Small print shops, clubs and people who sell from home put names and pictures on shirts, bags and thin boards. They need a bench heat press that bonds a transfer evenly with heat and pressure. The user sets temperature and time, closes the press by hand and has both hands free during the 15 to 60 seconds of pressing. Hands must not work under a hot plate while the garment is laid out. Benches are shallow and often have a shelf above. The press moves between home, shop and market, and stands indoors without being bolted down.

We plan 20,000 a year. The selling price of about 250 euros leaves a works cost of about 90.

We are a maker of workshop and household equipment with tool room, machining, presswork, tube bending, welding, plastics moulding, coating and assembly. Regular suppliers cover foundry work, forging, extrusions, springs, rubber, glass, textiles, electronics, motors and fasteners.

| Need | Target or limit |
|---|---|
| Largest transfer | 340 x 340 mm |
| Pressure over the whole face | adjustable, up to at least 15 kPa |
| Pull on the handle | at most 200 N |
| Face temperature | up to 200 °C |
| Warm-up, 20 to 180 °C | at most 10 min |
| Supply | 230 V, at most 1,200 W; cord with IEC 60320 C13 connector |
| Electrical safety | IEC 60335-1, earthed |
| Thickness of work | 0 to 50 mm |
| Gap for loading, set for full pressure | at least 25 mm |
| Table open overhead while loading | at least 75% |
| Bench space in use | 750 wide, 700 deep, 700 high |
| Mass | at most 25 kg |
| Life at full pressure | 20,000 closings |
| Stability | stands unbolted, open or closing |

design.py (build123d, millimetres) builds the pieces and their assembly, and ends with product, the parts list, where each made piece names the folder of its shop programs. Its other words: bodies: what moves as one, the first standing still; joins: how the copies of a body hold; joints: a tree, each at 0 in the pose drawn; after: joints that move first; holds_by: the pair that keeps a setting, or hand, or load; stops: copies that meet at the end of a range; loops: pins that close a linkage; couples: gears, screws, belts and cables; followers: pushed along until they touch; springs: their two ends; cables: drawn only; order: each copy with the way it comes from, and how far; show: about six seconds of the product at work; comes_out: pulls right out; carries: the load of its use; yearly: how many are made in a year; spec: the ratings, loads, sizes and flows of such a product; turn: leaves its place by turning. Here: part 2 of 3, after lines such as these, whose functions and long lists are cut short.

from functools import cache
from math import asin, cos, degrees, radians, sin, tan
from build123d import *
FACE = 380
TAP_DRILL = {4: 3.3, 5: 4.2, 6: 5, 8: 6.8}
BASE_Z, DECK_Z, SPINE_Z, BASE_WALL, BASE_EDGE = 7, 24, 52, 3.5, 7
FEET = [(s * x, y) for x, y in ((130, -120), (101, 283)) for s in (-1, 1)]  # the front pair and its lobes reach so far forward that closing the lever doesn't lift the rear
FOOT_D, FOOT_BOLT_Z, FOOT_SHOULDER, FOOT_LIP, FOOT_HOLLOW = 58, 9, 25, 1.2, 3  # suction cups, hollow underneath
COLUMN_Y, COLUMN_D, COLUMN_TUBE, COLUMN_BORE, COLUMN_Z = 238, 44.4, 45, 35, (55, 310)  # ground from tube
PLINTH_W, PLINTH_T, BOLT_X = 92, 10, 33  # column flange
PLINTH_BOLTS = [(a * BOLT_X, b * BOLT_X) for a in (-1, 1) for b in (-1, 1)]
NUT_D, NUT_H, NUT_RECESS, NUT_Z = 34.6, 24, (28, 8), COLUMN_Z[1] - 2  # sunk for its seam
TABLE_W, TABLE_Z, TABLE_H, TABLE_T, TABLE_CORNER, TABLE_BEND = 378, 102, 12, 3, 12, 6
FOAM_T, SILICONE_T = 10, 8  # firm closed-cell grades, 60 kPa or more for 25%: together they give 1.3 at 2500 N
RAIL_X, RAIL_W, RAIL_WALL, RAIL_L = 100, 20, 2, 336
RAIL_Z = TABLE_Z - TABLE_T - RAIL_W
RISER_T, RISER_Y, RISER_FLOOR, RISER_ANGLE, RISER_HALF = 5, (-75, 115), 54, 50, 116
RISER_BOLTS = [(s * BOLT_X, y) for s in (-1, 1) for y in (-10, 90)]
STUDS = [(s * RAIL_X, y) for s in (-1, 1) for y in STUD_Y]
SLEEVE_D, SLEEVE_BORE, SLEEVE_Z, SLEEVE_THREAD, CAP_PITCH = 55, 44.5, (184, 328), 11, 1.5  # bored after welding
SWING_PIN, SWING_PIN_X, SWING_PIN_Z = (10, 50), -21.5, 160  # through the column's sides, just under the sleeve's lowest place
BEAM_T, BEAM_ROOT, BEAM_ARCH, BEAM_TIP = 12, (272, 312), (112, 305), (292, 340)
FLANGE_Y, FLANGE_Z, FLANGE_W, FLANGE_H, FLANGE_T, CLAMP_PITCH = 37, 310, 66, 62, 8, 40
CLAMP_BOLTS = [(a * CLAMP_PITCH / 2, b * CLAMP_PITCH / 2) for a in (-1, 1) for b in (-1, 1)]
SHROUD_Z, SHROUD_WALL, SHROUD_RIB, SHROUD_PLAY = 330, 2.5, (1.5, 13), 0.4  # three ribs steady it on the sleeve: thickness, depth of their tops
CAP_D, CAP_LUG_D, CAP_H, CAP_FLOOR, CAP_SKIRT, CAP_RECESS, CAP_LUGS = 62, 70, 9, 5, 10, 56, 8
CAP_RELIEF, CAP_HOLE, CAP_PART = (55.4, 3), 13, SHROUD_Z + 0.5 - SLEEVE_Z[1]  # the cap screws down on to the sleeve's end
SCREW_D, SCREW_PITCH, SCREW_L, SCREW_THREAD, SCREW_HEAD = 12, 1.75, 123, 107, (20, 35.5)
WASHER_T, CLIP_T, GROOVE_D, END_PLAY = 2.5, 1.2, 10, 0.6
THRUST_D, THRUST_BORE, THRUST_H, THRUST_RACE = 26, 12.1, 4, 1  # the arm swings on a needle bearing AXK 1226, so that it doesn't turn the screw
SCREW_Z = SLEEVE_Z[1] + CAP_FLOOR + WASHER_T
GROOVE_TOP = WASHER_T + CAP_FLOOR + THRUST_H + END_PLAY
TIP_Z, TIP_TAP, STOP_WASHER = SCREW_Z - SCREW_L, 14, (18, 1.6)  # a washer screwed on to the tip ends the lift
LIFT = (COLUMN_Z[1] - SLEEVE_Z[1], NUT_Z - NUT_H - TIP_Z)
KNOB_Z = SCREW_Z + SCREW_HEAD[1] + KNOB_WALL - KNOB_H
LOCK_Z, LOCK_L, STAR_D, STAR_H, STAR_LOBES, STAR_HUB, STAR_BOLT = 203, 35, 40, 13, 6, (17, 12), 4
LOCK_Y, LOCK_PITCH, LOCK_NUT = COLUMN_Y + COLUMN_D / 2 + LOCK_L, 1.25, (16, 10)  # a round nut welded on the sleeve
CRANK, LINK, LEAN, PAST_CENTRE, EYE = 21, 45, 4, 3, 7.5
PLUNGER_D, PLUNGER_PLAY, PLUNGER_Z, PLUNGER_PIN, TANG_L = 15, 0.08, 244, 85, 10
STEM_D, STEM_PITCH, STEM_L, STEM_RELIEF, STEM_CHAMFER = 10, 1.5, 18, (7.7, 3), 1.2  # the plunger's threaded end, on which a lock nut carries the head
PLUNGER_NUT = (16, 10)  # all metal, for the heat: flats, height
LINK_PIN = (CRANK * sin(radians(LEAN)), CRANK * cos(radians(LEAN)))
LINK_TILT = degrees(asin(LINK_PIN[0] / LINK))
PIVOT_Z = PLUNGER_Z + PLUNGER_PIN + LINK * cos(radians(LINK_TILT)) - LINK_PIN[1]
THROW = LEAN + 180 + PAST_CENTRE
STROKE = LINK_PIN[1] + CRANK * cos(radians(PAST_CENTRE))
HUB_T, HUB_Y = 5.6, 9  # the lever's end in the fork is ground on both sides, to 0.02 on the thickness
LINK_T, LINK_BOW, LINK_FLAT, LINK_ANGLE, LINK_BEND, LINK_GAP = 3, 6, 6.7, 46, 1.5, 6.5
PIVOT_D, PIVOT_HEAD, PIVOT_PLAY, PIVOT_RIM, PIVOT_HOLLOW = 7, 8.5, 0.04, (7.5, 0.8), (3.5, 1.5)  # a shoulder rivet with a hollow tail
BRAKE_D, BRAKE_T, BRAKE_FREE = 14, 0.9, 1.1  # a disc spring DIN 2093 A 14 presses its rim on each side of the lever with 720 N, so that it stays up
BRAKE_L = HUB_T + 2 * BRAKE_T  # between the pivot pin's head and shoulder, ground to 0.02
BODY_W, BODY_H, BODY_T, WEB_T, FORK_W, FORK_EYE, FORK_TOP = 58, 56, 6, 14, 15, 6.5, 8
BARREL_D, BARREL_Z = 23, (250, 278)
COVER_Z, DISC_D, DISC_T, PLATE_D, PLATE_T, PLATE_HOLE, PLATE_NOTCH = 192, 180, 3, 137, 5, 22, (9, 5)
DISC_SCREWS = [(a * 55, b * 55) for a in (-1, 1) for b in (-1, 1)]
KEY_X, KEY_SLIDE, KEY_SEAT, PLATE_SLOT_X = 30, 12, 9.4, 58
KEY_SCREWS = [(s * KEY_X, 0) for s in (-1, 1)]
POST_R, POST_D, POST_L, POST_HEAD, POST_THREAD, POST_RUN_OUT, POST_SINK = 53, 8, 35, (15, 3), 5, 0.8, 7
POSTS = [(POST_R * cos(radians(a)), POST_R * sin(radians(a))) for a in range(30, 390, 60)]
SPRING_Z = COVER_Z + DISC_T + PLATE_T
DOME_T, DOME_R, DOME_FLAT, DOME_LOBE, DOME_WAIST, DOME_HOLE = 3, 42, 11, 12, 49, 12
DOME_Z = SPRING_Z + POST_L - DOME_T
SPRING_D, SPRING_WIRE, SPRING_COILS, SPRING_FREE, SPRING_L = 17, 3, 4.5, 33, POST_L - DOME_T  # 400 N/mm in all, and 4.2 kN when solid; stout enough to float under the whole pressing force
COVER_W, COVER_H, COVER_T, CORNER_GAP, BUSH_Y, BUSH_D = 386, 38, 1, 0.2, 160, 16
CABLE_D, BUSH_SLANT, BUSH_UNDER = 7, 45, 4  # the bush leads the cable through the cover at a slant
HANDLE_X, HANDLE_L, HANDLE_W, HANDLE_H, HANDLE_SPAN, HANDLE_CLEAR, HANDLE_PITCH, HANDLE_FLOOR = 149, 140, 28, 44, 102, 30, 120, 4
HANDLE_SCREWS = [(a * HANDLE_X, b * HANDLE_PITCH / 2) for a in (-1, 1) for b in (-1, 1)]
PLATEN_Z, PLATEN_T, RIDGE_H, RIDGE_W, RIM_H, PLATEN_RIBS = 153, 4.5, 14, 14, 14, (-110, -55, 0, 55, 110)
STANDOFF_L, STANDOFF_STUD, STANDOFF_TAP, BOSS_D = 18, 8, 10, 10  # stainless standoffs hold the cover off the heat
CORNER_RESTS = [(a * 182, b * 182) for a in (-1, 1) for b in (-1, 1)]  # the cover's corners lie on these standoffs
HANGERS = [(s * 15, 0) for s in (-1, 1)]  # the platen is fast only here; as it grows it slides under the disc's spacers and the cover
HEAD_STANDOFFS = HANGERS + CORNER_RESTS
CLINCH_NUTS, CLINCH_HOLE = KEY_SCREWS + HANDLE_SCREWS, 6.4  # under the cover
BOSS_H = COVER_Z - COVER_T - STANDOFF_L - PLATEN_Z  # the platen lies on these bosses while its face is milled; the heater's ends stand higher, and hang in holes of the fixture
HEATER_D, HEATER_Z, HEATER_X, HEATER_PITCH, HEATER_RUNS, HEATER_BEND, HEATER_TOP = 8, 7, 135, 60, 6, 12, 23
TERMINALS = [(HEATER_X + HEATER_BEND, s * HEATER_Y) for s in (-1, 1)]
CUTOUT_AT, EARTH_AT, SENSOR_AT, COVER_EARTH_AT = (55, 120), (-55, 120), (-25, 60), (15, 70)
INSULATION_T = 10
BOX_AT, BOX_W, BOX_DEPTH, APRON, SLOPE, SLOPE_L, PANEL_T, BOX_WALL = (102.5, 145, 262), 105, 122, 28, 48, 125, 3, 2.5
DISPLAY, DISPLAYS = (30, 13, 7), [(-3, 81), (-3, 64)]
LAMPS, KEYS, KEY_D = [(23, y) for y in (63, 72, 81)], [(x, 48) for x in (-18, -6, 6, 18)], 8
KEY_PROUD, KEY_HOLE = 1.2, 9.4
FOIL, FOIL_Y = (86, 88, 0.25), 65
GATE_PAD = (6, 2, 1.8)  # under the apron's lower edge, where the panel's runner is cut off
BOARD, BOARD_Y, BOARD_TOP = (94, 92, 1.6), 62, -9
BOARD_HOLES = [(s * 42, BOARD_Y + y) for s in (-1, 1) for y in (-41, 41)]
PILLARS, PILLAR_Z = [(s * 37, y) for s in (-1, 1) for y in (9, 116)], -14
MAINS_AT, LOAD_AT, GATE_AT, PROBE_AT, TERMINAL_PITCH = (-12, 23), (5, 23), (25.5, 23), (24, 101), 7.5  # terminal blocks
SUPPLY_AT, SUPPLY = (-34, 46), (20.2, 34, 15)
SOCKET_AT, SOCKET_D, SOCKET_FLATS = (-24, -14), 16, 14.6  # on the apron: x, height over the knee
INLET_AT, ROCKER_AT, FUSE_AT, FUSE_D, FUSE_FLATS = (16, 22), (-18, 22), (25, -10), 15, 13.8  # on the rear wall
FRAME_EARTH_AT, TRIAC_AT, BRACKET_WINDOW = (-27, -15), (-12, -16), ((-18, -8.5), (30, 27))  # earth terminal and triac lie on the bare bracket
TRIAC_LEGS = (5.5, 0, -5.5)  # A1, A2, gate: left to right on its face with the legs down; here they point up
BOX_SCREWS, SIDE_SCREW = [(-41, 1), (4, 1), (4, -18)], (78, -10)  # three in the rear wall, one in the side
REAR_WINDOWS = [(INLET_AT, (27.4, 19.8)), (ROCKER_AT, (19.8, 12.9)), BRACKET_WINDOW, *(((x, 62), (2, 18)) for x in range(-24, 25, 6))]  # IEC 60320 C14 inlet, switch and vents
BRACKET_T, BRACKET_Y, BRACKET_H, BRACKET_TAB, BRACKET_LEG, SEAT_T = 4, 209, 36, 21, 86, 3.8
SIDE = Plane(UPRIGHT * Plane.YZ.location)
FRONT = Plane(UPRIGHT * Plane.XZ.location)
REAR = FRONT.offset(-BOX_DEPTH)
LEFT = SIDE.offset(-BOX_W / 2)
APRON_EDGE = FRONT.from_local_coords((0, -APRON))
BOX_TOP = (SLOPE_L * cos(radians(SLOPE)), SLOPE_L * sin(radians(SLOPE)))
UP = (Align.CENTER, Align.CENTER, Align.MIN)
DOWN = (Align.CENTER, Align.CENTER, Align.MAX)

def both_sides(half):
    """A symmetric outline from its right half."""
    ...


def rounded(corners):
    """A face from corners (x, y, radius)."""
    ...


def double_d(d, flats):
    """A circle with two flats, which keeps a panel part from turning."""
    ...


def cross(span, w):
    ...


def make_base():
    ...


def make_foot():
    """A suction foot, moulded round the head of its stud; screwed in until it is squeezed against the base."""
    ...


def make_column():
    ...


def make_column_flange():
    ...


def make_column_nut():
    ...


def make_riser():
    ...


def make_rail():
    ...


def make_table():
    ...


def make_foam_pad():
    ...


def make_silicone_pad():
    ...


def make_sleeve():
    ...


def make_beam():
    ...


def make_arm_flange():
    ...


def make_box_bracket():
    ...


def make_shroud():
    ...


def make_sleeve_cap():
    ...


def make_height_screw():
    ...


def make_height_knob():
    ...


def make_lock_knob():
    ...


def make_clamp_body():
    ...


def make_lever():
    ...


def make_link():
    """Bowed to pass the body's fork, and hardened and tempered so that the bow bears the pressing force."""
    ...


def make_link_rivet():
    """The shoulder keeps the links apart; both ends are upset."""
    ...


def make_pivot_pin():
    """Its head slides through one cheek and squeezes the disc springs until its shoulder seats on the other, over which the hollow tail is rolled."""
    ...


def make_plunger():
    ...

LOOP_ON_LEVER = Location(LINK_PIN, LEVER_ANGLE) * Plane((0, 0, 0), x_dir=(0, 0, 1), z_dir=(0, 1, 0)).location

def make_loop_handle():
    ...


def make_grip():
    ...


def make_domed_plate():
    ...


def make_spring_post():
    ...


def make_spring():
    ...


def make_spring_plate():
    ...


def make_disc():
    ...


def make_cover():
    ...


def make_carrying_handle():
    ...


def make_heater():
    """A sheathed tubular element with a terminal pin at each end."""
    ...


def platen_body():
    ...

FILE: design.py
PLATEN_TAPS = [*(((x, y, BOSS_H), 11) for x, y in HEAD_STANDOFFS), *(((x, y, RIDGE_H + 1), 9) for x, y in (CUTOUT_AT, EARTH_AT, SENSOR_AT))]  # M4: place, depth

def make_platen():
    with BuildPart() as platen:
        add(platen_body())
        add(make_heater(), mode=Mode.SUBTRACT)
        for at, depth in PLATEN_TAPS:
            with Locations(at):
                Hole(4 / 2, depth)
                Hole(TAP_DRILL[4] / 2, depth + 2)
    return platen.part


def make_insulation():
    """A bought mat of ceramic fibre, pierced for what stands on the platen."""
    with BuildPart() as mat:
        with BuildSketch():
            RectangleRounded(FACE - 4, FACE - 4, 8)
            with Locations(DISC_SCREWS + HANGERS):
                Circle(BOSS_D / 2 + 1.5, mode=Mode.SUBTRACT)
            with Locations(CUTOUT_AT, EARTH_AT, SENSOR_AT, *CORNER_RESTS):
                Circle(14, mode=Mode.SUBTRACT)
            with Locations([(x - 5, y) for x, y in TERMINALS]):
                Circle(16, mode=Mode.SUBTRACT)
        extrude(amount=INSULATION_T)
    return mat.part


# ---- Control box

def box_body(front, wall=0, draft=-1):
    """The box's wedge: top, panel and apron set in by front; floor, rear and sides by wall. The sides lean in by draft toward the panel."""
    knee, brow = front * tan(radians(45 - SLOPE / 2)), front * tan(radians(SLOPE / 2))
    with BuildPart() as body:
        with BuildSketch(SIDE):
            add(rounded([(front, wall - APRON, 0), (BOX_DEPTH - wall, wall - APRON, 5 - wall), (BOX_DEPTH - wall, BOX_TOP[1] - front, 0),
                         (BOX_TOP[0] + brow, BOX_TOP[1] - front, 5 - front), (front, -knee, 5 - front)]))
        extrude(amount=BOX_W, both=True)
        with BuildSketch(Plane.XZ):
            Polygon(*both_sides([(BOX_W / 2 - wall + (z + PANEL_T) * tan(radians(-draft)), z) for z in (-120, 10)]), align=None)
        extrude(amount=200, both=True, mode=Mode.INTERSECT)
    return body.part


@cache
def panel_body():
    """The panel filled out to its parting: what the cavity forms."""
    with BuildPart() as panel:
        add(box_body(0, draft=1))
        with BuildSketch():  # the foil's recess
            with Locations((0, FOIL_Y)):
                RectangleRounded(FOIL[0] + 0.6, FOIL[1] + 0.6, 3.3)
        extrude(amount=-FOIL[2], mode=Mode.SUBTRACT)
    return panel.part


def make_panel_foil():
    """Seals displays and lamps, and leaves the keys free."""
    with BuildPart() as foil:
        with BuildSketch():
            RectangleRounded(*FOIL[:2], 3)
            with Locations([(x, y - FOIL_Y) for x, y in KEYS]):
                Circle(KEY_HOLE / 2, mode=Mode.SUBTRACT)
        extrude(amount=FOIL[2])
    return foil.part


def socket_hole():
    return Pos(SOCKET_AT) * double_d(SOCKET_D + 0.3, SOCKET_FLATS + 0.3)


def make_box_panel():
    with BuildPart() as panel:
        add(panel_body())
        add(box_body(PANEL_T, -5), mode=Mode.SUBTRACT)
        with Locations(APRON_EDGE):
            Box(*GATE_PAD, align=(Align.CENTER, Align.MIN, Align.MAX))
        for places, z in ((BOARD_HOLES, BOARD_TOP), (PILLARS, PILLAR_Z)):
            with Locations([(x, y, z) for x, y in places]):
                Cone(3.1, 3.3, -z - PANEL_T + 0.5, align=UP)
                Cone(1.2, 1.1, -z - 2, align=UP, mode=Mode.SUBTRACT)
        with BuildSketch():
            with Locations(DISPLAYS):
                Rectangle(DISPLAY[0] + 0.6, DISPLAY[1] + 0.6)
            with Locations(LAMPS):
                Circle(3.4 / 2)
            with Locations(KEYS):
                Circle(KEY_D / 2 + 0.4)
        extrude(amount=-PANEL_T, mode=Mode.SUBTRACT)
        extrude(FRONT * socket_hole(), -PANEL_T, mode=Mode.SUBTRACT)
    return panel.part


def side_seat():
    """A pad with the least draft in the side wall, for the bracket's tab and its screw."""
    place = Location(LEFT.from_local_coords((*SIDE_SCREW, SEAT_T)), (0, -0.5, 0))
    return place * Pos(0, 0, 10) * Box(SEAT_T - 0.1, 12, 60, align=(Align.MAX, Align.CENTER, Align.CENTER), mode=Mode.PRIVATE)


def rear_openings():
    with BuildSketch(mode=Mode.PRIVATE) as openings:
        for at, size in REAR_WINDOWS:
            with Locations(at):
                Rectangle(*size)
        with Locations(FUSE_AT):
            add(double_d(FUSE_D + 0.3, FUSE_FLATS + 0.3))
    return openings.faces()


@cache
def shell_body():
    with BuildPart() as shell:
        add(box_body(PANEL_T))
        with BuildSketch(Plane.YZ):  # raised cheeks
            Polygon((5, -PANEL_T), (21, -25), (SLOPE_L - 21, -25), (SLOPE_L - 5, -PANEL_T), align=None)
        cheeks = extrude(amount=BOX_W, both=True, mode=Mode.PRIVATE)
        add(cheeks & box_body(PANEL_T, -0.8))
        add(side_seat())
    return shell.part


def shell_wells():
    """The wells down which the four screws go."""
    with BuildPart() as wells:
        with Locations([(x, y, PILLAR_Z - BOX_WALL) for x, y in PILLARS]):
            Cone(4.5, 3.4, 70, align=DOWN)
    return wells.part


def shell_moulding():
    with BuildPart() as shell:
        add(shell_body())
        add(box_body(-2, BOX_WALL), mode=Mode.SUBTRACT)
        add(side_seat())
        with Locations([(x, y, PILLAR_Z) for x, y in PILLARS]):
            pillars = Cone(6.5, 5.4, 70, align=DOWN, mode=Mode.PRIVATE)
        add(pillars & box_body(PANEL_T, 1))
        add(shell_wells(), mode=Mode.SUBTRACT)
        with Locations([(x, y, PILLAR_Z) for x, y in PILLARS]):
            Hole(3.4 / 2, BOX_WALL + 1)
        with BuildSketch(REAR):
            add(rear_openings())
        extrude(amount=BOX_WALL, mode=Mode.SUBTRACT)
    return shell.part


def make_box_shell():
    with BuildPart() as shell:
        add(shell_moulding())
        with Locations(*(REAR * Pos(at) for at in BOX_SCREWS), LEFT * Pos(SIDE_SCREW)):
            Hole(4.5 / 2, SEAT_T)
    return shell.part


def make_board():
    with BuildPart() as board:
        with BuildSketch():
            with Locations((0, BOARD_Y)):
                Rectangle(*BOARD[:2])
            with Locations(BOARD_HOLES):
                Circle(3.2 / 2, mode=Mode.SUBTRACT)
        extrude(amount=BOARD[2])
    return board.part


# ---- Bought parts

def make_stack(*steps, bore=0):
    """A round part from steps (diameter, from z, to z)."""
    with BuildPart() as part:
        for d, z0, z1 in steps:
            with Locations((0, 0, z0)):
                Cylinder(d / 2, z1 - z0, align=UP)
        if bore:
            Hole(bore / 2)
    return part.part


def make_blocks(*steps):
    """A square part from steps (length, width, from z, to z)."""
    with BuildPart() as part:
        for length, width, z0, z1 in steps:
            with Locations((0, 0, z0)):
                Box(length, width, z1 - z0, align=UP)
    return part.part


def make_nut(d, flats, height):
    with BuildPart() as nut:
        with BuildSketch():
            RegularPolygon(flats / 2, 6, major_radius=False)
            if d:
                Circle(d / 2, mode=Mode.SUBTRACT)
        extrude(amount=height)
    return nut.part


@cache
def make_bolt(d, length):
    return make_nut(0, *{6: (10, 4), 8: (13, 5.3)}[d]) + make_stack((d, -length, 0))


def make_lock_nut(d):
    flats, height, total = {6: (10, 5.2, 7)}[d]
    return make_nut(d, flats, height) + make_stack((flats - 1, height, total), bore=d)


def make_pan_screw(d, length):
    head, height = {2.9: (5.5, 2.4), 4: (8, 3.1), 5: (9.5, 3.7)}[d]
    return make_stack((head, 0, height), (d, -length, 0))


def make_countersunk_screw(d, length):
    return Cone(d / 2, 2.24 * d / 2, 0.62 * d, align=DOWN) + make_stack((d, -length, 0))


def make_head_screw():
    """Raised countersunk, with a cross recess."""
    with BuildPart() as screw:
        with BuildSketch(Plane.XZ):
            add(rounded([(0, -16, 0), (2.5, -16, 0), (2.5, 2.5 - KEY_SEAT / 2, 0), (KEY_SEAT / 2, 0, 0), (2, 1.2, 5), (0, 1.2, 0)]))
        revolve()
        with BuildSketch(Plane.XY.offset(1.2)):
            Polygon(*cross(5.4, 1), align=None)
        extrude(amount=-3, mode=Mode.SUBTRACT)
    return screw.part


def make_standoff():
    return make_nut(0, 7, STANDOFF_L) + make_stack((4, -STANDOFF_STUD, 0)) - make_stack((4, STANDOFF_L - STANDOFF_TAP, STANDOFF_L))


def make_lug():
    """A ring terminal; its crimp barrel points along +y."""
    return make_stack((8, 0, 0.8), bore=4.3) + Pos(0, 5) * make_blocks((4, 4, 0, 0.8)) + Pos(0, 9) * make_blocks((4.5, 6, 0, 4))


def make_triac():
    """TOP3 case, about its hole; the legs are bent up."""
    legs = [Pos(x, 17.5) * make_blocks((1.3, 2, 2.9, 3.5)) + Pos(x, 18.2) * make_blocks((1.3, 0.6, 2.9, 12)) for x in TRIAC_LEGS]
    return Pos(0, 6.3) * make_blocks((15.3, 20.6, 0, 1.5)) + Pos(0, 10.5) * make_blocks((15.3, 12.2, 0, 4.5)) + legs - make_stack((4.2, 0, 2))


def with_flats(part, flats):
    """Flats on the thread behind a panel part's flange."""
    return part - [Pos(s * (flats / 2 + 2), 0) * make_blocks((4, 20, -12, 0)) for s in (-1, 1)]


def make_bush():
    return make_nut(0, 22, 3.5) + make_stack((BUSH_D, -COVER_T, 0), (BUSH_D + 1, -BUSH_UNDER, -COVER_T)) - Pos(0, 0, -COVER_T) * Rot(BUSH_SLANT, 0, 0) * Cylinder(CABLE_D / 2, 30)


if __name__ == "__main__":
    flip = Rot(180, 0, 0)
    axis = Pos(0, COLUMN_Y)
    across = Plane.YZ.location
    pivot = Pos(0, 0, PIVOT_Z) * across
    link_pin, plunger_pin = (0, LINK_PIN[0], PIVOT_Z + LINK_PIN[1]), (0, 0, PLUNGER_Z + PLUNGER_PIN)
    link = Pos(plunger_pin) * Rot(-LINK_TILT, 0, 0) * Pos(0, 0, LINK / 2)

    lock = Location((0, LOCK_Y - STAR_BOLT, LOCK_Z), (-90, 0, 0))
    head, box = Pos(0, 0, PLATEN_Z), Pos(BOX_AT) * Rot(SLOPE, 0, 0)
    rear, socket = box * REAR.location, box * FRONT.location * Pos(SOCKET_AT)
    box_seats = [*(rear * Pos(*at, BOX_WALL) for at in BOX_SCREWS), box * LEFT.location * Pos(*SIDE_SCREW, SEAT_T)]
    boss_z = PLATEN_Z + RIDGE_H + 1
    cover_earth = Pos(*COVER_EARTH_AT, COVER_Z) * flip
    earths = [Pos(*EARTH_AT, boss_z), rear * Pos(FRAME_EARTH_AT), cover_earth * Pos(0, 0, COVER_T)]
    foot, rail, link_plate, rivet, post, spring, handle = (make_foot(), make_rail(), make_link(), make_link_rivet(), make_spring_post(), make_spring(), make_carrying_handle())
    display = make_blocks((*DISPLAY[:2], 0, DISPLAY[2]))
    key = make_blocks((6, 6, 0, 3.6)) + make_stack((3.5, 3.6, 6), (KEY_D, 6, KEY_PROUD - BOARD_TOP))
    assembly = Compound(children=[
        Location() * make_base(),  # Base-1
        *[Pos(at) * foot for at in FEET],  # Foot
        *[Pos(*at, FOOT_BOLT_Z) * flip * make_bolt(6, 20) for at in FEET],  # Foot stud
        axis * Pos(0, 0, COLUMN_Z[0]) * make_column(),  # Column-1
        axis * Pos(0, 0, SPINE_Z) * make_column_flange(),  # Column flange-1

        axis * Pos(0, 0, NUT_Z) * make_column_nut(),  # Column nut-1
        Pos(0, 0, SPINE_Z) * make_riser(),  # Riser-1
        *[axis * Pos(*at, SPINE_Z + PLINTH_T) * make_bolt(8, 25) for at in PLINTH_BOLTS],  # Frame bolt
        *[Pos(*at, SPINE_Z + RISER_T) * make_bolt(8, 25) for at in RISER_BOLTS],  # Frame bolt
        *[Pos(s * RAIL_X, 0, RAIL_Z + RAIL_W / 2) * rail for s in (-1, 1)],  # Rail
        Pos(0, 0, TABLE_Z) * make_table(),  # Table-1
        *[Pos(*at, TABLE_Z) * flip * make_stack((6, 0, 40)) for at in STUDS],  # Table stud
        *[Pos(*at, RAIL_Z - RISER_T) * flip * make_stack((12, 0, 1.6), bore=6.4) for at in STUDS],  # Table washer
        *[Pos(*at, RAIL_Z - RISER_T - 1.6) * flip * make_lock_nut(6) for at in STUDS],  # Table nut
        Pos(0, 0, TABLE_Z) * make_foam_pad(),  # Foam pad-1
        Pos(0, 0, TABLE_Z + FOAM_T) * make_silicone_pad(),  # Silicone pad-1
        axis * Pos(0, 0, SLEEVE_Z[0]) * make_sleeve(),  # Sleeve-1
        Pos(-BEAM_T / 2, 0) * across * make_beam(),  # Beam-1
        Location((0, FLANGE_Y + FLANGE_T, FLANGE_Z), (90, 0, 0)) * make_arm_flange(),  # Arm flange-1
        Pos(SLEEVE_D / 2, 0, BOX_AT[2] - APRON) * across * make_box_bracket(),  # Box bracket-1
        Location((0, COLUMN_Y + SLEEVE_D / 2, LOCK_Z), (-90, 0, 0)) * make_stack((LOCK_NUT[0], 0, LOCK_NUT[1]), bore=8),  # Weld nut-1
        axis * Pos(0, 0, SHROUD_Z) * make_shroud(),  # Shroud-1
        axis * Pos(0, 0, SLEEVE_Z[1]) * Rot(0, 0, 10) * make_sleeve_cap(),  # Sleeve cap-1
        axis * Pos(0, 0, SCREW_Z) * make_height_screw(),  # Height screw-1
        axis * Pos(0, 0, KNOB_Z) * make_height_knob(),  # Height knob-1
        axis * Pos(0, 0, SCREW_Z - WASHER_T) * make_stack((24, 0, WASHER_T), bore=13),  # Thrust washer-1
        axis * Pos(0, 0, SCREW_Z - GROOVE_TOP) * make_stack((THRUST_D, THRUST_RACE, THRUST_H), bore=THRUST_BORE),  # Thrust bearing-1
        axis * Pos(0, 0, SCREW_Z - GROOVE_TOP) * make_stack((THRUST_D, 0, THRUST_RACE), bore=THRUST_BORE),  # Thrust race-1
        axis * Pos(0, 0, SCREW_Z - GROOVE_TOP - CLIP_T) * make_stack((20, 0, CLIP_T), bore=GROOVE_D),  # Screw clip-1
        axis * Pos(0, 0, TIP_Z) * flip * make_stack((STOP_WASHER[0], 0, STOP_WASHER[1]), bore=6.4),  # Stop washer-1
        axis * Pos(0, 0, TIP_Z - STOP_WASHER[1]) * flip * make_bolt(6, 12),  # Stop screw-1
        axis * Pos(SWING_PIN_X, 0, SWING_PIN_Z) * across * make_stack((SWING_PIN[0], 0, SWING_PIN[1]), bore=6),  # Swing pin-1
        lock * make_lock_knob(),  # Lock knob-1
        lock * Pos(0, 0, STAR_BOLT) * make_bolt(8, LOCK_L),  # Lock screw-1
        Location() * make_clamp_body(),  # Clamp body-1
        *[Location((x, FLANGE_Y - BODY_T, FLANGE_Z + z), (90, 0, 0)) * make_bolt(8, 16) for x, z in CLAMP_BOLTS],  # Clamp bolt
        pivot * make_pivot_pin(),  # Pivot pin-1
        *[pivot * Pos(0, 0, z) * make_stack((BRAKE_D, 0, BRAKE_T), bore=PIVOT_D + 0.2) for z in (-BRAKE_L / 2, HUB_T / 2)],  # Disc spring
        pivot * make_lever(),  # Lever-1
        pivot * LOOP_ON_LEVER * make_loop_handle(),  # Loop handle-1
        pivot * LOOP_ON_LEVER * make_grip(),  # Grip-1
        *[link * Rot(0, s * 90, 0) * Pos(0, 0, LINK_GAP / 2) * link_plate for s in (-1, 1)],  # Link
        *[Pos(at) * across * rivet for at in (link_pin, plunger_pin)],  # Link rivet
        Pos(0, 0, PLUNGER_Z) * make_plunger(),  # Plunger-1
        Pos(0, 0, DOME_Z) * make_domed_plate(),  # Domed plate-1
        Pos(0, 0, PLUNGER_Z - DOME_T) * flip * make_nut(STEM_D, *PLUNGER_NUT),  # Plunger nut-1
        *[Pos(*at, SPRING_Z) * post for at in POSTS],  # Spring post
        *[Pos(*at, SPRING_Z) * spring for at in POSTS],  # Spring
        Pos(0, 0, COVER_Z + DISC_T) * make_spring_plate(),  # Spring plate-1
        *[Pos(*at, SPRING_Z) * make_head_screw() for at in KEY_SCREWS],  # Head screw
        Pos(0, 0, COVER_Z) * make_disc(),  # Disc-1
        *[Pos(*at, COVER_Z + DISC_T) * make_countersunk_screw(4, 12) for at in DISC_SCREWS + HANGERS],  # Disc screw
        Pos(0, 0, COVER_Z - COVER_T) * make_cover(),  # Cover-1
        *[Pos(s * HANDLE_X, 0, COVER_Z) * handle for s in (-1, 1)],  # Carrying handle
        *[Pos(*at, COVER_Z - COVER_T) * flip * make_stack((CLINCH_HOLE, -0.9, 0), (8.7, 0, 2), bore=5) for at in CLINCH_NUTS],  # Cover nut
        *[Pos(*at, COVER_Z + HANDLE_FLOOR) * make_stack((10, 0, 1), bore=5.3) for at in HANDLE_SCREWS],  # Handle washer
        *[Pos(*at, COVER_Z + HANDLE_FLOOR + 1) * make_pan_screw(5, 10) for at in HANDLE_SCREWS],  # Handle screw
        Pos(0, BUSH_Y, COVER_Z) * make_bush(),  # Cable bush-1
        head * make_platen(),  # Platen-1
        head * make_heater(),  # Heater-1
        *[head * Pos(*at, BOSS_H) * make_nut(4, 7, STANDOFF_L) for at in DISC_SCREWS],  # Disc standoff
        *[head * Pos(*at, BOSS_H) * make_standoff() for at in HEAD_STANDOFFS],  # Head standoff
        head * Pos(0, 0, RIDGE_H) * make_insulation(),  # Insulation-1
        Pos(*CUTOUT_AT, boss_z) * (make_stack((4, -6, 0), (16, 0, 10)) + make_blocks((22, 5, 10, 11))),  # Thermal cut-out-1
        Pos(*SENSOR_AT, boss_z) * (make_stack((4, -6, 0), (4, 4, 12)) + make_nut(0, 8, 4)),  # Thermocouple-1
        *[at * make_lug() for at in earths],  # Earth lug
        *[at * Pos(0, 0, 0.8) * make_stack((9, 0, 0.5), bore=4.3) for at in earths],  # Earth washer
        *[at * Pos(0, 0, 1.3) * make_pan_screw(4, 8) for at in earths[:2]],  # Earth screw
        cover_earth * make_stack((4, 0, 8)),  # Earth stud-1
        earths[2] * Pos(0, 0, 1.3) * make_nut(4, 7, 3.2),  # Earth nut-1
        rear * Pos(TRIAC_AT) * make_triac(),  # Triac-1
        rear * Pos(*TRIAC_AT, 1.5) * make_pan_screw(4, 8),  # Triac screw-1
        box * make_box_panel(),  # Box panel-1
        box * make_box_shell(),  # Box shell-1
        box * Pos(0, FOIL_Y, -FOIL[2]) * make_panel_foil(),  # Panel foil-1
        *[at * make_stack((9, 0, 0.8), bore=4.3) for at in box_seats],  # Box washer
        *[at * Pos(0, 0, 0.8) * make_pan_screw(4, 8) for at in box_seats[:3]],  # Box screw
        box_seats[3] * Pos(0, 0, 0.8) * make_stack((7, 0, 4), (4, -10, 0)),  # Side screw-1
        box * Pos(0, 0, BOARD_TOP - BOARD[2]) * make_board(),  # Board-1
        *[box * Pos(*at, BOARD_TOP - BOARD[2]) * flip * make_pan_screw(2.9, 8) for at in BOARD_HOLES],  # Board screw
        *[box * Pos(*at, PILLAR_Z - BOX_WALL) * flip * make_pan_screw(2.9, 9.5) for at in PILLARS],  # Panel screw
        box * Pos(*DISPLAYS[0], BOARD_TOP) * display,  # Temperature display-1
        box * Pos(*DISPLAYS[1], BOARD_TOP) * display,  # Time display-1
        *[box * Pos(*at, BOARD_TOP + 3) * make_stack((3.2, -3, 0), (3.8, 0, 1), (3, 1, 5.2)) for at in LAMPS],  # Lamp
        *[box * Pos(*at, BOARD_TOP) * key for at in KEYS],  # Key
        box * Pos(*SUPPLY_AT, BOARD_TOP - BOARD[2]) * make_blocks((*SUPPLY[:2], -SUPPLY[2], 0)),  # Supply module-1
        rear * Pos(INLET_AT) * flip * make_blocks((31, 24, 0, 3), (27.2, 19.6, -16, 0), (28.4, 8, -5, -BOX_WALL), (18, 8, -25, -16)),  # Mains inlet-1
        rear * Pos(ROCKER_AT) * flip * make_blocks((21, 15, 0, 2), (16.6, 10, 2, 5), (19, 12.7, -11, 0), (21, 6, -5, -BOX_WALL), (8, 5, -17, -11)),  # Mains switch-1
        rear * Pos(FUSE_AT) * flip * with_flats(make_stack((19, 0, 3), (15, 3, 13), (FUSE_D, -10, 0), (12, -38, -10), (4, -44, -38)), FUSE_FLATS),  # Fuse holder-1
        rear * Pos(*FUSE_AT, BOX_WALL) * make_nut(FUSE_D, 19, 3),  # Fuse holder nut-1
        socket * with_flats(make_stack((19, 0, 2), (15, 2, 7), (SOCKET_D, -9, 0), (10, -14, -9)), SOCKET_FLATS),  # Heater socket-1
        socket * flip * Pos(0, 0, PANEL_T) * make_nut(SOCKET_D, 19, 3),  # Heater socket nut-1
        socket * (make_stack((18.5, 2, 12), (15, 12, 28), (12, 28, 35)) - make_stack((15, 2, 7))),  # Heater plug-1
    ])


def made(folder, material, finish, **more):
    return {"folder": folder, "material": material, "finish": finish, **more}


def bought(name, finish, material, grams, **more):
    return {"bought": name, "finish": finish, "material": material, "grams": grams, **more}


def thread(male, d, pitch, start, end):
    return {"male": male, "d": d, "pitch": pitch, "from": start, "to": end}


def copies(name, count, first=1):
    return [f"{name}-{k}" for k in range(first, first + count)]


def put(names, way, travel):
    return {"put": [names] if isinstance(names, str) else names, "from": way, "travel": travel}


def in_box(x, y, z):
    return list((Pos(BOX_AT) * Rot(SLOPE, 0, 0) * Pos(x, y, z)).position)


def behind_rear(at, depth, side=0):
    return [BOX_AT[0] + at[0] + side, BOX_AT[1] + BOX_DEPTH - depth, BOX_AT[2] + at[1]]


def behind_apron(depth, side=0, rise=0):
    return [BOX_AT[0] + SOCKET_AT[0] + side, BOX_AT[1] + depth, BOX_AT[2] + SOCKET_AT[1] + rise]


def terminal(at, pole):
    """The mouth of a terminal block, which faces the board's nearer edge."""
    return in_box(at[0] + (pole - 0.5) * TERMINAL_PITCH, at[1] + (5 if at[1] > BOARD_Y else -5), BOARD_TOP - BOARD[2] - 4)


def wire(colour, body, *through, d=2):
    return {"d": d, "finish": f"{colour} rubber", "through": [[body, at, way] for at, way in through]}


BLACK, PLASTIC, ZINC = "#2a2a2d paint", "#222225 plastic", "zinc steel"
PX, NX, PY, NY, PZ, NZ = [1, 0, 0], [-1, 0, 0], [0, 1, 0], [0, -1, 0], [0, 0, 1], [0, 0, -1]
OUT = [0, -sin(radians(SLOPE)), cos(radians(SLOPE))]
UPHILL = [0, OUT[2], -OUT[1]]
IN, DOWNHILL = [-v for v in OUT], [-v for v in UPHILL]
THRUST_UNIT = "needle thrust bearing AXK 1226 between two washers AS 1226, 12 x 26 x 4, greased"
ARM_WELDMENT = ["Sleeve-1", "Beam-1", "Arm flange-1", "Box bracket-1", "Weld nut-1"]
STANDOFFS, COVER_NUTS = copies("Head standoff", len(HEAD_STANDOFFS)), copies("Cover nut", len(CLINCH_NUTS))
ON_BOARD = ["Temperature display-1", "Time display-1", *copies("Lamp", 3), *copies("Key", 4)]
BOSS_Z, WIRE_Z = PLATEN_Z + RIDGE_H + 1, COVER_Z - 9
BUSH_END = ([0, BUSH_Y + (BUSH_UNDER - COVER_T) * tan(radians(BUSH_SLANT)), COVER_Z - BUSH_UNDER], [0, tan(radians(BUSH_SLANT)), -1])
FROM_BUSH = [BUSH_END, ([11, BUSH_Y + 15, WIRE_Z], PX), ([22, BUSH_Y + 2, WIRE_Z], NY)]
PLATEN_LUG, FRAME_LUG = [EARTH_AT[0], EARTH_AT[1] + 11, BOSS_Z + 4], behind_rear((FRAME_EARTH_AT[0], FRAME_EARTH_AT[1] + 11), 4)
PINS = [[x, y, PLATEN_Z + HEATER_TOP + 6] for x, y in TERMINALS]

product = {
    "name": "Swing-away heat press",
    "yearly": 20000,
    "pieces": {
        "Base": made("base", "aluminium A380", BLACK),
        "Foot": made("foot", "rubber NBR", "black rubber"),
        "Column": made("column", "structural steel S355", "blackened steel"),
        "Column flange": made("column_flange", "mild steel S235", "blackened steel"),
        "Column nut": made("column_nut", "cold-heading steel C10C", "blackened steel", threads=[thread(False, SCREW_D, SCREW_PITCH, [0, 0, -NUT_RECESS[1]], [0, 0, -NUT_H])]),
        "Riser": made("riser", "mild steel S235", BLACK),
        "Rail": made("rail", "mild steel S235", BLACK),
        "Table": made("table", "steel DC01", BLACK),
        "Foam pad": made("foam_pad", "foam", "#ebe8dc plastic"),
        "Silicone pad": made("silicone_pad", "silicone", "#d9603f plastic"),  # closed-cell silicone sponge
        "Sleeve": made("sleeve", "structural steel S355", BLACK, threads=[thread(True, SLEEVE_D, CAP_PITCH, [0, 0, SLEEVE_Z[1] - SLEEVE_Z[0]], [0, 0, SLEEVE_Z[1] - SLEEVE_Z[0] - SLEEVE_THREAD])]),
        "Beam": made("beam", "structural steel S355", BLACK),
        "Arm flange": made("arm_flange", "mild steel S235", BLACK),
        "Box bracket": made("box_bracket", "mild steel S235", BLACK),
        "Shroud": made("shroud", "ABS", PLASTIC),

        "Sleeve cap": made("sleeve_cap", "aluminium A380", BLACK, threads=[thread(False, SLEEVE_D, CAP_PITCH, [0, 0, -CAP_SKIRT], [0, 0, -CAP_RELIEF[1]])]),
        "Height screw": made("height_screw", "bolt steel 23MnB4", "blackened steel", threads=[thread(True, SCREW_D, SCREW_PITCH, [0, 0, -SCREW_L], [0, 0, SCREW_THREAD - SCREW_L]),
                                                                                              thread(False, 6, 1, [0, 0, -SCREW_L], [0, 0, TIP_TAP - SCREW_L])]),
        "Height knob": made("height_knob", "PA6-GF30", PLASTIC),
        "Lock knob": made("lock_knob", "PA6-GF30", PLASTIC),
        "Clamp body": made("clamp_body", "ductile iron", "#1c1c1e paint"),
        "Lever": made("lever", "structural steel S355", ZINC),
        "Link": made("link", "steel C45", ZINC),
        "Pivot pin": made("pivot_pin", "cold-heading steel C10C", ZINC, set=True),
        "Link rivet": made("link_rivet", "cold-heading steel C10C", ZINC, set=True),
        "Plunger": made("plunger", "steel C45", "nickel", threads=[thread(True, STEM_D, STEM_PITCH, [0, 0, -STEM_L], [0, 0, -STEM_RELIEF[1]])]),
        "Loop handle": made("loop_handle", "PA6-GF30", PLASTIC),
        "Grip": made("grip", "TPE", "#e2603c plastic"),
        "Domed plate": made("domed_plate", "structural steel S355", BLACK),
        "Spring post": made("spring_post", "cold-heading steel C10C", ZINC, threads=[thread(True, POST_THREAD, 0.8, [0, 0, -POST_RUN_OUT], [0, 0, -PLATE_T])]),
        "Spring": made("spring", "spring steel", ZINC),
        "Spring plate": made("spring_plate", "mild steel S235", BLACK, threads=[thread(False, POST_THREAD, 0.8, [x, y, PLATE_T], [x, y, 0]) for x, y in POSTS]),
        "Disc": made("disc", "steel DC01", BLACK),
        "Cover": made("cover", "steel DC01", "#3a3a3e paint"),

        "Carrying handle": made("carrying_handle", "PA6-GF30", PLASTIC),
        "Platen": made("platen", "aluminium A356", "dark grey paint"),  # the coat is PTFE
        "Box panel": made("box_panel", "ABS V0", PLASTIC),
        "Box shell": made("box_shell", "ABS V0", PLASTIC),
        "Panel foil": made("panel_foil", "PET", "clear"),
        "Board": made("board", "FR4", "green"),
        "Foot stud": {"bought": "ISO4017 M6x20"},
        "Frame bolt": {"bought": "ISO4017 M8x25"},
        "Clamp bolt": {"bought": "ISO4017 M8x16"},
        "Lock screw": {"bought": f"ISO4017 M8x{LOCK_L}"},
        "Table stud": {"bought": "STUD M6x40"},  # self-clinching: its ribbed head is pressed flush into the sheet
        "Table washer": {"bought": "ISO7089 M6"},
        "Table nut": {"bought": "ISO7040 M6"},
        "Plunger nut": bought(f"all-metal lock nut ISO 7042 M{STEM_D}", ZINC, "cold-heading steel C10C", 11, threads=[thread(False, STEM_D, STEM_PITCH, [0, 0, 0], [0, 0, PLUNGER_NUT[1]])]),
        "Stop screw": {"bought": "ISO4017 M6x12"},
        "Stop washer": bought("large washer ISO 7093 M6, 18 x 1.6", ZINC, "mild steel S235", 3),
        "Swing pin": bought(f"spring pin ISO 8752, {SWING_PIN[0]} x {SWING_PIN[1]}", "blackened steel", "spring steel", 20),
        "Thrust washer": {"bought": "ISO7089 M12"},
        "Thrust bearing": bought(THRUST_UNIT, "steel", "bearing steel 100Cr6", 6),
        "Thrust race": bought(THRUST_UNIT, "steel", "bearing steel 100Cr6", 3),
        "Screw clip": {"bought": "DIN6799 10"},
        "Disc spring": bought("disc spring washer DIN 2093 A 14, 14 x 7.2 x 0.8, 1.1 free", "blackened steel", "spring steel", 0.7),
        "Head screw": bought("raised countersunk screw ISO 7047 M5x16, cross recess", ZINC, "bolt steel 23MnB4", 3, threads=[thread(True, 5, 0.8, [0, 0, -2.2], [0, 0, -16])]),
        "Cover nut": {"bought": "CLINCH M5"},
        "Disc screw": {"bought": "ISO10642 M4x12", "finish": ZINC},
        "Handle screw": {"bought": "ISO7045 M5x10"},
        "Handle washer": {"bought": "ISO7089 M5"},
        "Earth screw": {"bought": "ISO7045 M4x8"},
        "Earth washer": {"bought": "DIN137 M4"},
        "Earth stud": {"bought": "STUD M4x8"},  # self-clinching
        "Earth nut": {"bought": "ISO4032 M4"},
        "Box screw": {"bought": "ISO7045 M4x8"},
        "Side screw": {"bought": "ISO4762 M4x10"},
        "Box washer": {"bought": "ISO7089 M4"},
        "Triac screw": {"bought": "ISO7045 M4x8"},
        "Board screw": {"bought": "TAPPING 2.9x8"},
        "Panel screw": {"bought": "TAPPING 2.9x9.5"},
        "Disc standoff": bought(f"hexagon spacer M4 x {STANDOFF_L}, tapped through, stainless", "steel", "stainless steel 304", 5, threads=[thread(False, 4, 0.7, [0, 0, STANDOFF_L], [0, 0, 0])]),
        "Head standoff": bought(f"hexagon standoff M4 x {STANDOFF_L}, male-female, stainless", "steel", "stainless steel 304", 6,
                                threads=[thread(True, 4, 0.7, [0, 0, 0], [0, 0, -STANDOFF_STUD]), thread(False, 4, 0.7, [0, 0, STANDOFF_L], [0, 0, STANDOFF_L - STANDOFF_TAP])]),
        "Weld nut": bought(f"round weld nut M8, {LOCK_NUT[0]} x {LOCK_NUT[1]}", BLACK, "mild steel S235", 12, threads=[thread(False, 8, LOCK_PITCH, [0, 0, 0], [0, 0, LOCK_NUT[1]])]),
        "Earth lug": bought("ring terminal M4, toothed, nickel-plated", "nickel", "brass", 1),
        "Cable bush": bought(f"strain relief bush, angled {BUSH_SLANT} degrees, {BUSH_D} hole, {CABLE_D} cable, PPS", "black plastic", "PPS-GF40", 3),
        "Insulation": bought(f"aluminium silicate fibre mat, {INSULATION_T} thick, 1000 C, cut to size", "white", "ceramic fibre", 140),
        "Supply module": bought("encapsulated power supply module for boards, 230 V AC to 5 V DC, 3 W", "black plastic", "epoxy", 20),
        "Heater": bought("tubular heating element 8 mm, 230 V 1050 W", "steel", "stainless steel 304", 420),
        "Thermal cut-out": bought("ceramic thermal fuse cut-out 280 C, 250 V 10 A, M4 stud", "white", "ceramic", 9, threads=[thread(True, 4, 0.7, [0, 0, 0], [0, 0, -6])]),
        "Thermocouple": bought("thermocouple type K, M4 screw-in sensor of the thermostat", "steel", "stainless steel 304", 3, threads=[thread(True, 4, 0.7, [0, 0, 0], [0, 0, -6])]),
        "Triac": bought("triac BTA26-600B, 25 A 600 V, insulated tab", "black plastic", "epoxy", 5),
        "Temperature display": bought("LED display 3 digits 30 x 13, red, common anode", "#c8332e plastic", "epoxy", 4),
        "Time display": bought("LED display 3 digits 30 x 13, green, common anode", "#8fae3a plastic", "epoxy", 4),
        "Lamp": bought("LED 3 mm on a spacer", "white plastic", "epoxy", 0.2),
        "Key": bought("tactile switch 6 x 6 with round cap", "grey plastic", "PA6", 0.6),
        "Mains inlet": bought("appliance inlet IEC 60320 C14, snap-in, 250 V 10 A", "black plastic", "PA6", 10),  # takes a loose three-core cord
        "Mains switch": bought("rocker switch 19 x 13, two-pole, snap-in, 250 V 10 A", "red plastic", "PA6", 6),
        "Fuse holder": bought("panel fuse holder with 6 x 30 fuse, 250 V 6.3 A", "black plastic", "bakelite", 14, threads=[thread(True, FUSE_D, 1, [0, 0, 0], [0, 0, -10])]),
        "Fuse holder nut": bought("panel nut M15x1", "black plastic", "PA6", 1, threads=[thread(False, FUSE_D, 1, [0, 0, 0], [0, 0, 3])]),
        "Heater socket": bought("circular socket 16 mm, 4 poles and earth, shell earthed, 250 V 7 A", "nickel", "zinc", 10,
                                threads=[thread(True, SOCKET_D, 1, [0, 0, 0], [0, 0, -9]), thread(True, 15, 1, [0, 0, 2], [0, 0, 7])]),
        "Heater socket nut": bought("panel nut M16x1", "nickel", "brass", 2, threads=[thread(False, SOCKET_D, 1, [0, 0, 0], [0, 0, 3])]),
        "Heater plug": bought("circular plug 16 mm with cable clamp, 4 poles and earth, 250 V 7 A", "nickel", "zinc", 16, threads=[thread(False, 15, 1, [0, 0, 2], [0, 0, 7])]),
    },
    "bodies": {
        "frame": ["Base-1"],
        "arm": [*ARM_WELDMENT, "Shroud-1", "Sleeve cap-1", "Thrust washer-1", "Thrust bearing-1", "Clamp body-1", *copies("Clamp bolt", 4), "Pivot pin-1", *copies("Disc spring", 2),
                "Box panel-1", "Panel foil-1", "Box shell-1", "Board-1", *ON_BOARD, "Supply module-1", "Triac-1", "Triac screw-1", *copies("Box washer", 4),
                *copies("Box screw", 3), "Side screw-1", *copies("Board screw", 4), *copies("Panel screw", 4), "Earth screw-2", "Earth washer-2", "Earth lug-2", "Mains inlet-1", "Mains switch-1",
                "Fuse holder-1", "Fuse holder nut-1", "Heater socket-1", "Heater socket nut-1", "Heater plug-1"],
        "knob": ["Height screw-1", "Height knob-1", "Thrust race-1", "Screw clip-1", "Stop washer-1", "Stop screw-1"],
        "lock": ["Lock screw-1", "Lock knob-1"],
        "lever": ["Lever-1", "Loop handle-1", "Grip-1"],
        "links": [*copies("Link", 2), *copies("Link rivet", 2)],
        "plunger": ["Plunger-1", "Domed plate-1", "Plunger nut-1"],
        "head": [*copies("Spring post", 6), *copies("Spring", 6), "Spring plate-1", *copies("Head screw", 2), "Disc-1", *copies("Disc screw", 6), *copies("Disc standoff", 4),
                 "Cover-1", *COVER_NUTS, *copies("Carrying handle", 2), *copies("Handle washer", 4), *copies("Handle screw", 4), "Earth stud-1", "Earth lug-3", "Earth washer-3", "Earth nut-1", "Cable bush-1",
                 "Platen-1", "Heater-1", *STANDOFFS, "Insulation-1", "Thermal cut-out-1", "Thermocouple-1", "Earth screw-1", "Earth washer-1", "Earth lug-1"],
    },
    "joins": [
        # Spring posts, standoffs, disc screws and the stop screw get heat-proof thread lock, which no join names
        *([f"Foot-{k}", f"Foot stud-{k}", "overmould"] for k in range(1, 5)),
        ["Column-1", "Column flange-1", "weld"], ["Column nut-1", "Column-1", "weld"],  # MAG seams
        ["Swing pin-1", "Column-1", "press"],
        ["Beam-1", "Sleeve-1", "weld"], ["Arm flange-1", "Beam-1", "weld"], ["Box bracket-1", "Sleeve-1", "weld"], ["Weld nut-1", "Sleeve-1", "weld"],
        *([stud, "Table-1", "press"] for stud in copies("Table stud", 4)), *([part, "Cover-1", "press"] for part in ["Earth stud-1", *COVER_NUTS]),  # clinched
        ["Foam pad-1", "Table-1", "rests"], ["Silicone pad-1", "Foam pad-1", "rests"],
        ["Height knob-1", "Height screw-1", "overmould"], ["Lock knob-1", "Lock screw-1", "overmould"],
        ["Pivot pin-1", "Clamp body-1", "stake"], ["Loop handle-1", "Lever-1", "overmould"], ["Grip-1", "Loop handle-1", "overmould"],
        *([rivet, link, "stake"] for rivet in copies("Link rivet", 2) for link in copies("Link", 2)),
        ["Platen-1", "Heater-1", "overmould"],  # the heater is cast in
        ["Cable bush-1", "Cover-1", "snap"], ["Mains inlet-1", "Box shell-1", "snap"], ["Mains switch-1", "Box shell-1", "snap"], ["Panel foil-1", "Box panel-1", "glue"],
        *([part, "Board-1", "solder"] for part in [*ON_BOARD, "Supply module-1"]),
    ],
    "joints": [
        {"name": "arm", "type": "turn-slide", "on": "frame", "moves": "arm", "at": [0, COLUMN_Y, SLEEVE_Z[0]], "axis": PZ, "range": {"slide": list(LIFT), "turn": [-90, 90]},
         "after": {"lock": 180}, "holds_by": ["Lock screw-1", "Column-1"]},  # the lock holds the swing and the screw the height; the sleeve's tail ends the swing on the swing pin
        {"name": "height", "type": "hinge", "on": "arm", "moves": "knob", "at": [0, COLUMN_Y, SCREW_Z], "axis": PZ, "range": [v * 360 / SCREW_PITCH for v in LIFT], "after": {"lock": 180}},
        {"name": "lock", "type": "screw", "on": "arm", "moves": "lock", "at": [0, LOCK_Y, LOCK_Z], "axis": PY, "pitch": LOCK_PITCH,
         "range": [0, round((LOCK_NUT[1] + (SLEEVE_D - COLUMN_D) / 2) * 360 / LOCK_PITCH)], "comes_out": True},
        {"name": "lever", "type": "hinge", "on": "arm", "moves": "lever", "at": [0, 0, PIVOT_Z], "axis": PX, "range": [0, THROW], "holds_by": ["Disc spring-1", "Lever-1"]},
        {"name": "links", "type": "hinge", "on": "lever", "moves": "links", "at": [0, LINK_PIN[0], PIVOT_Z + LINK_PIN[1]], "axis": PX},
        {"name": "plunger", "type": "slide", "on": "arm", "moves": "plunger", "at": [0, 0, BARREL_Z[0]], "axis": NZ, "range": [-0.1, STROKE + 0.1]},  # through both dead centres
        {"name": "float", "type": "slide", "on": "plunger", "moves": "head", "at": [0, 0, DOME_Z], "axis": PZ, "range": [0, SPRING_L - (SPRING_COILS + 3) * SPRING_WIRE]},  # until the springs are solid
    ],
    "stops": [{"joint": "lever", "at": 0, "between": ["Lever-1", "Clamp body-1"]}, {"joint": "lever", "at": THROW, "between": ["Link-1", "Clamp body-1"]},
              *({"joint": "height", "at": z * 360 / SCREW_PITCH, "between": pair} for z, pair in zip(LIFT, (["Sleeve cap-1", "Column-1"], ["Stop washer-1", "Column nut-1"]))),
              {"joint": "float", "at": 0, "between": ["Spring post-1", "Domed plate-1"]}],
    "loops": [{"between": ["links", "plunger"], "at": [0, 0, PLUNGER_Z + PLUNGER_PIN], "axis": PX}],
    "couples": [{"follows": "arm.slide", "drive": "height", "ratio": SCREW_PITCH / 360, "between": ["Column nut-1", "Height screw-1"]}],
    "followers": [{"joint": "float", "between": ["Platen-1", "Silicone pad-1"], "toward": -1}],
    "springs": [{"copy": f"Spring-{k}", "from": ["head", [x, y, SPRING_Z]], "to": ["plunger", [x, y, DOME_Z]]} for k, (x, y) in enumerate(POSTS, 1)],
    "cables": [
        # The silicone cable from the plug to the head: live, neutral, earth and the thermocouple's pair; it bends on 3 diameters or more
        {"d": CABLE_D, "finish": "#1b7fd6 rubber", "through": [
            ["arm", behind_apron(-35), NY], ["arm", [92, 65, 248], [0, -0.9, -0.4]], ["head", [53, 40, 221], [-0.9, 0.2, -0.1]], ["head", [12, 35, 223], NX],
            ["head", [-20, 65, 223], [0, 1, -0.1]], ["head", [-4, 126, 209], [0.2, 1, -0.3]], ["head", *BUSH_END]]},
        # In the head: live through the cut-out to the heater, neutral, earth to platen and cover, and the thermocouple's pair; these cores are glass-braided, for 300 C
        wire("brown", "head", *FROM_BUSH, ([CUTOUT_AT[0] - 11, CUTOUT_AT[1], BOSS_Z + 10.5], PX)),
        wire("brown", "head", ([CUTOUT_AT[0] + 11, CUTOUT_AT[1], BOSS_Z + 10.5], PX), (PINS[1], PX)),
        wire("blue", "head", *FROM_BUSH, ([30, 100, WIRE_Z], [1, -1, 0]), ([100, 0, WIRE_Z], NY), (PINS[0], NY)),
        wire("green", "head", *FROM_BUSH, ([-20, 140, WIRE_Z], NX), ([EARTH_AT[0], EARTH_AT[1] + 16, WIRE_Z - 3], [-0.5, -0.5, -1]), (PLATEN_LUG, NZ)),
        wire("green", "head", (PLATEN_LUG, PZ), ([EARTH_AT[0] + 8, EARTH_AT[1] + 8, WIRE_Z], [1, -1, 0]), ([0, 52, WIRE_Z], [1, -1, 0]), ([COVER_EARTH_AT[0], COVER_EARTH_AT[1] - 12, COVER_Z - 3], PY)),
        *(wire(colour, "head", *FROM_BUSH, ([SENSOR_AT[0] + side, SENSOR_AT[1], BOSS_Z + 12], [0, -1, -0.2]), d=1) for side, colour in ((-1, "white"), (1, "red"))),
        # In the box: inlet, fuse, switch, board, triac, socket; earth to the bracket and on to the socket; earth cores are green and yellow
        wire("brown", "arm", (behind_rear(INLET_AT, 25, 7), NY), (behind_rear(FUSE_AT, 44), PY)),
        wire("brown", "arm", (behind_rear(FUSE_AT, 30, -6), NX), (behind_rear(ROCKER_AT, 17, 3), PY)),
        wire("blue", "arm", (behind_rear(INLET_AT, 25, -7), NY), (behind_rear(ROCKER_AT, 17, 1), PY)),
        wire("brown", "arm", (behind_rear(ROCKER_AT, 17, -1), NY), (in_box(-8, 11, -26), OUT), (terminal(MAINS_AT, 1), UPHILL)),
        wire("blue", "arm", (behind_rear(ROCKER_AT, 17, -3), NY), (in_box(-14, 11, -26), OUT), (terminal(MAINS_AT, 0), UPHILL)),
        wire("brown", "arm", (terminal(LOAD_AT, 1), DOWNHILL), (in_box(0, 5, -30), NX), (behind_apron(14, 3), NY)),
        wire("blue", "arm", (terminal(LOAD_AT, 0), DOWNHILL), (in_box(0, 6, -24), NX), (behind_apron(14, 0, 3), NY)),
        *(wire(colour, "arm", (terminal(GATE_AT, pole - 0.5), DOWNHILL), (in_box(20, 14, -32), IN), (behind_rear((TRIAC_AT[0], TRIAC_AT[1] + 18.2), 12, leg), PY))
          for pole, (leg, colour) in enumerate(zip(TRIAC_LEGS, ("black", "brown", "yellow")))),
        wire("green", "arm", (behind_rear(INLET_AT, 25), NY), (FRAME_LUG, PY)),
        wire("green", "arm", (FRAME_LUG, NY), (behind_apron(14), NY)),
        *(wire(colour, "arm", (terminal(PROBE_AT, pole), UPHILL), (in_box(20, 113, -26), IN), (in_box(0, 50, -42), DOWNHILL), (behind_apron(14, -3, pole * 3 - 1.5), NY), d=1) for pole, colour in enumerate(("white", "red"))),
    ],
    "order": [
        {"put": ["Base-1"]},
        *(step for k in range(1, 5) for step in ({"group": f"foot {k}", "steps": [{"put": [f"Foot stud-{k}"]}, put(f"Foot-{k}", PZ, 60)]}, put(f"@foot {k}", NZ, 30))),
        put("Riser-1", PZ, 20), put(copies("Frame bolt", 4, 5), PZ, 30), put(copies("Rail", 2), PZ, 20),
        {"group": "table", "steps": [{"put": ["Table-1"]}, put(copies("Table stud", 4), PZ, 40)]},
        put("@table", PZ, 45), put(copies("Table washer", 4), NZ, 15), put(copies("Table nut", 4), NZ, 15),
        {"group": "height screw", "steps": [{"put": ["Height screw-1"]}, put("Height knob-1", PZ, 60), put("Thrust washer-1", NZ, 150), put("Sleeve cap-1", NZ, 150),
                                            put(["Thrust bearing-1", "Thrust race-1"], NZ, 150), {"put": ["Screw clip-1"], "path": [[0, 15, 0], [0, 0, -20]]}]},
        {"group": "arm", "steps": [{"put": ["Sleeve-1"]}, put("Beam-1", NY, 20), put("Arm flange-1", NY, 20), put("Box bracket-1", PX, 20), put("Weld nut-1", PY, 20), put("Shroud-1", PZ, 70)]},
        # Arm and column are coated after welding, and greased, before anything goes on them
        {"group": "column", "steps": [{"put": ["Column flange-1"]}, put("Column-1", PZ, 20), put("Column nut-1", PZ, 30), put("@arm", PZ, 230), put("@height screw", PZ, 150),
                                      put("Stop washer-1", NZ, 170), put("Stop screw-1", NZ, 180), put("Swing pin-1", PX, 60)]},
        put("@column", PZ, 20), *({"put": copies("Frame bolt", 2, k), "path": [[0, 0, 30], [s * 200, 0, 0]]} for k, s in ((1, -1), (3, 1))),  # from each side, past the sleeve's tail
        {"group": "lock", "steps": [{"put": ["Lock screw-1"]}, put("Lock knob-1", PZ, 60)]}, put("@lock", PY, 20),
        {"group": "lever", "steps": [{"put": ["Lever-1"]}, put("Loop handle-1", PZ, 60), put("Grip-1", PZ, 60)]},
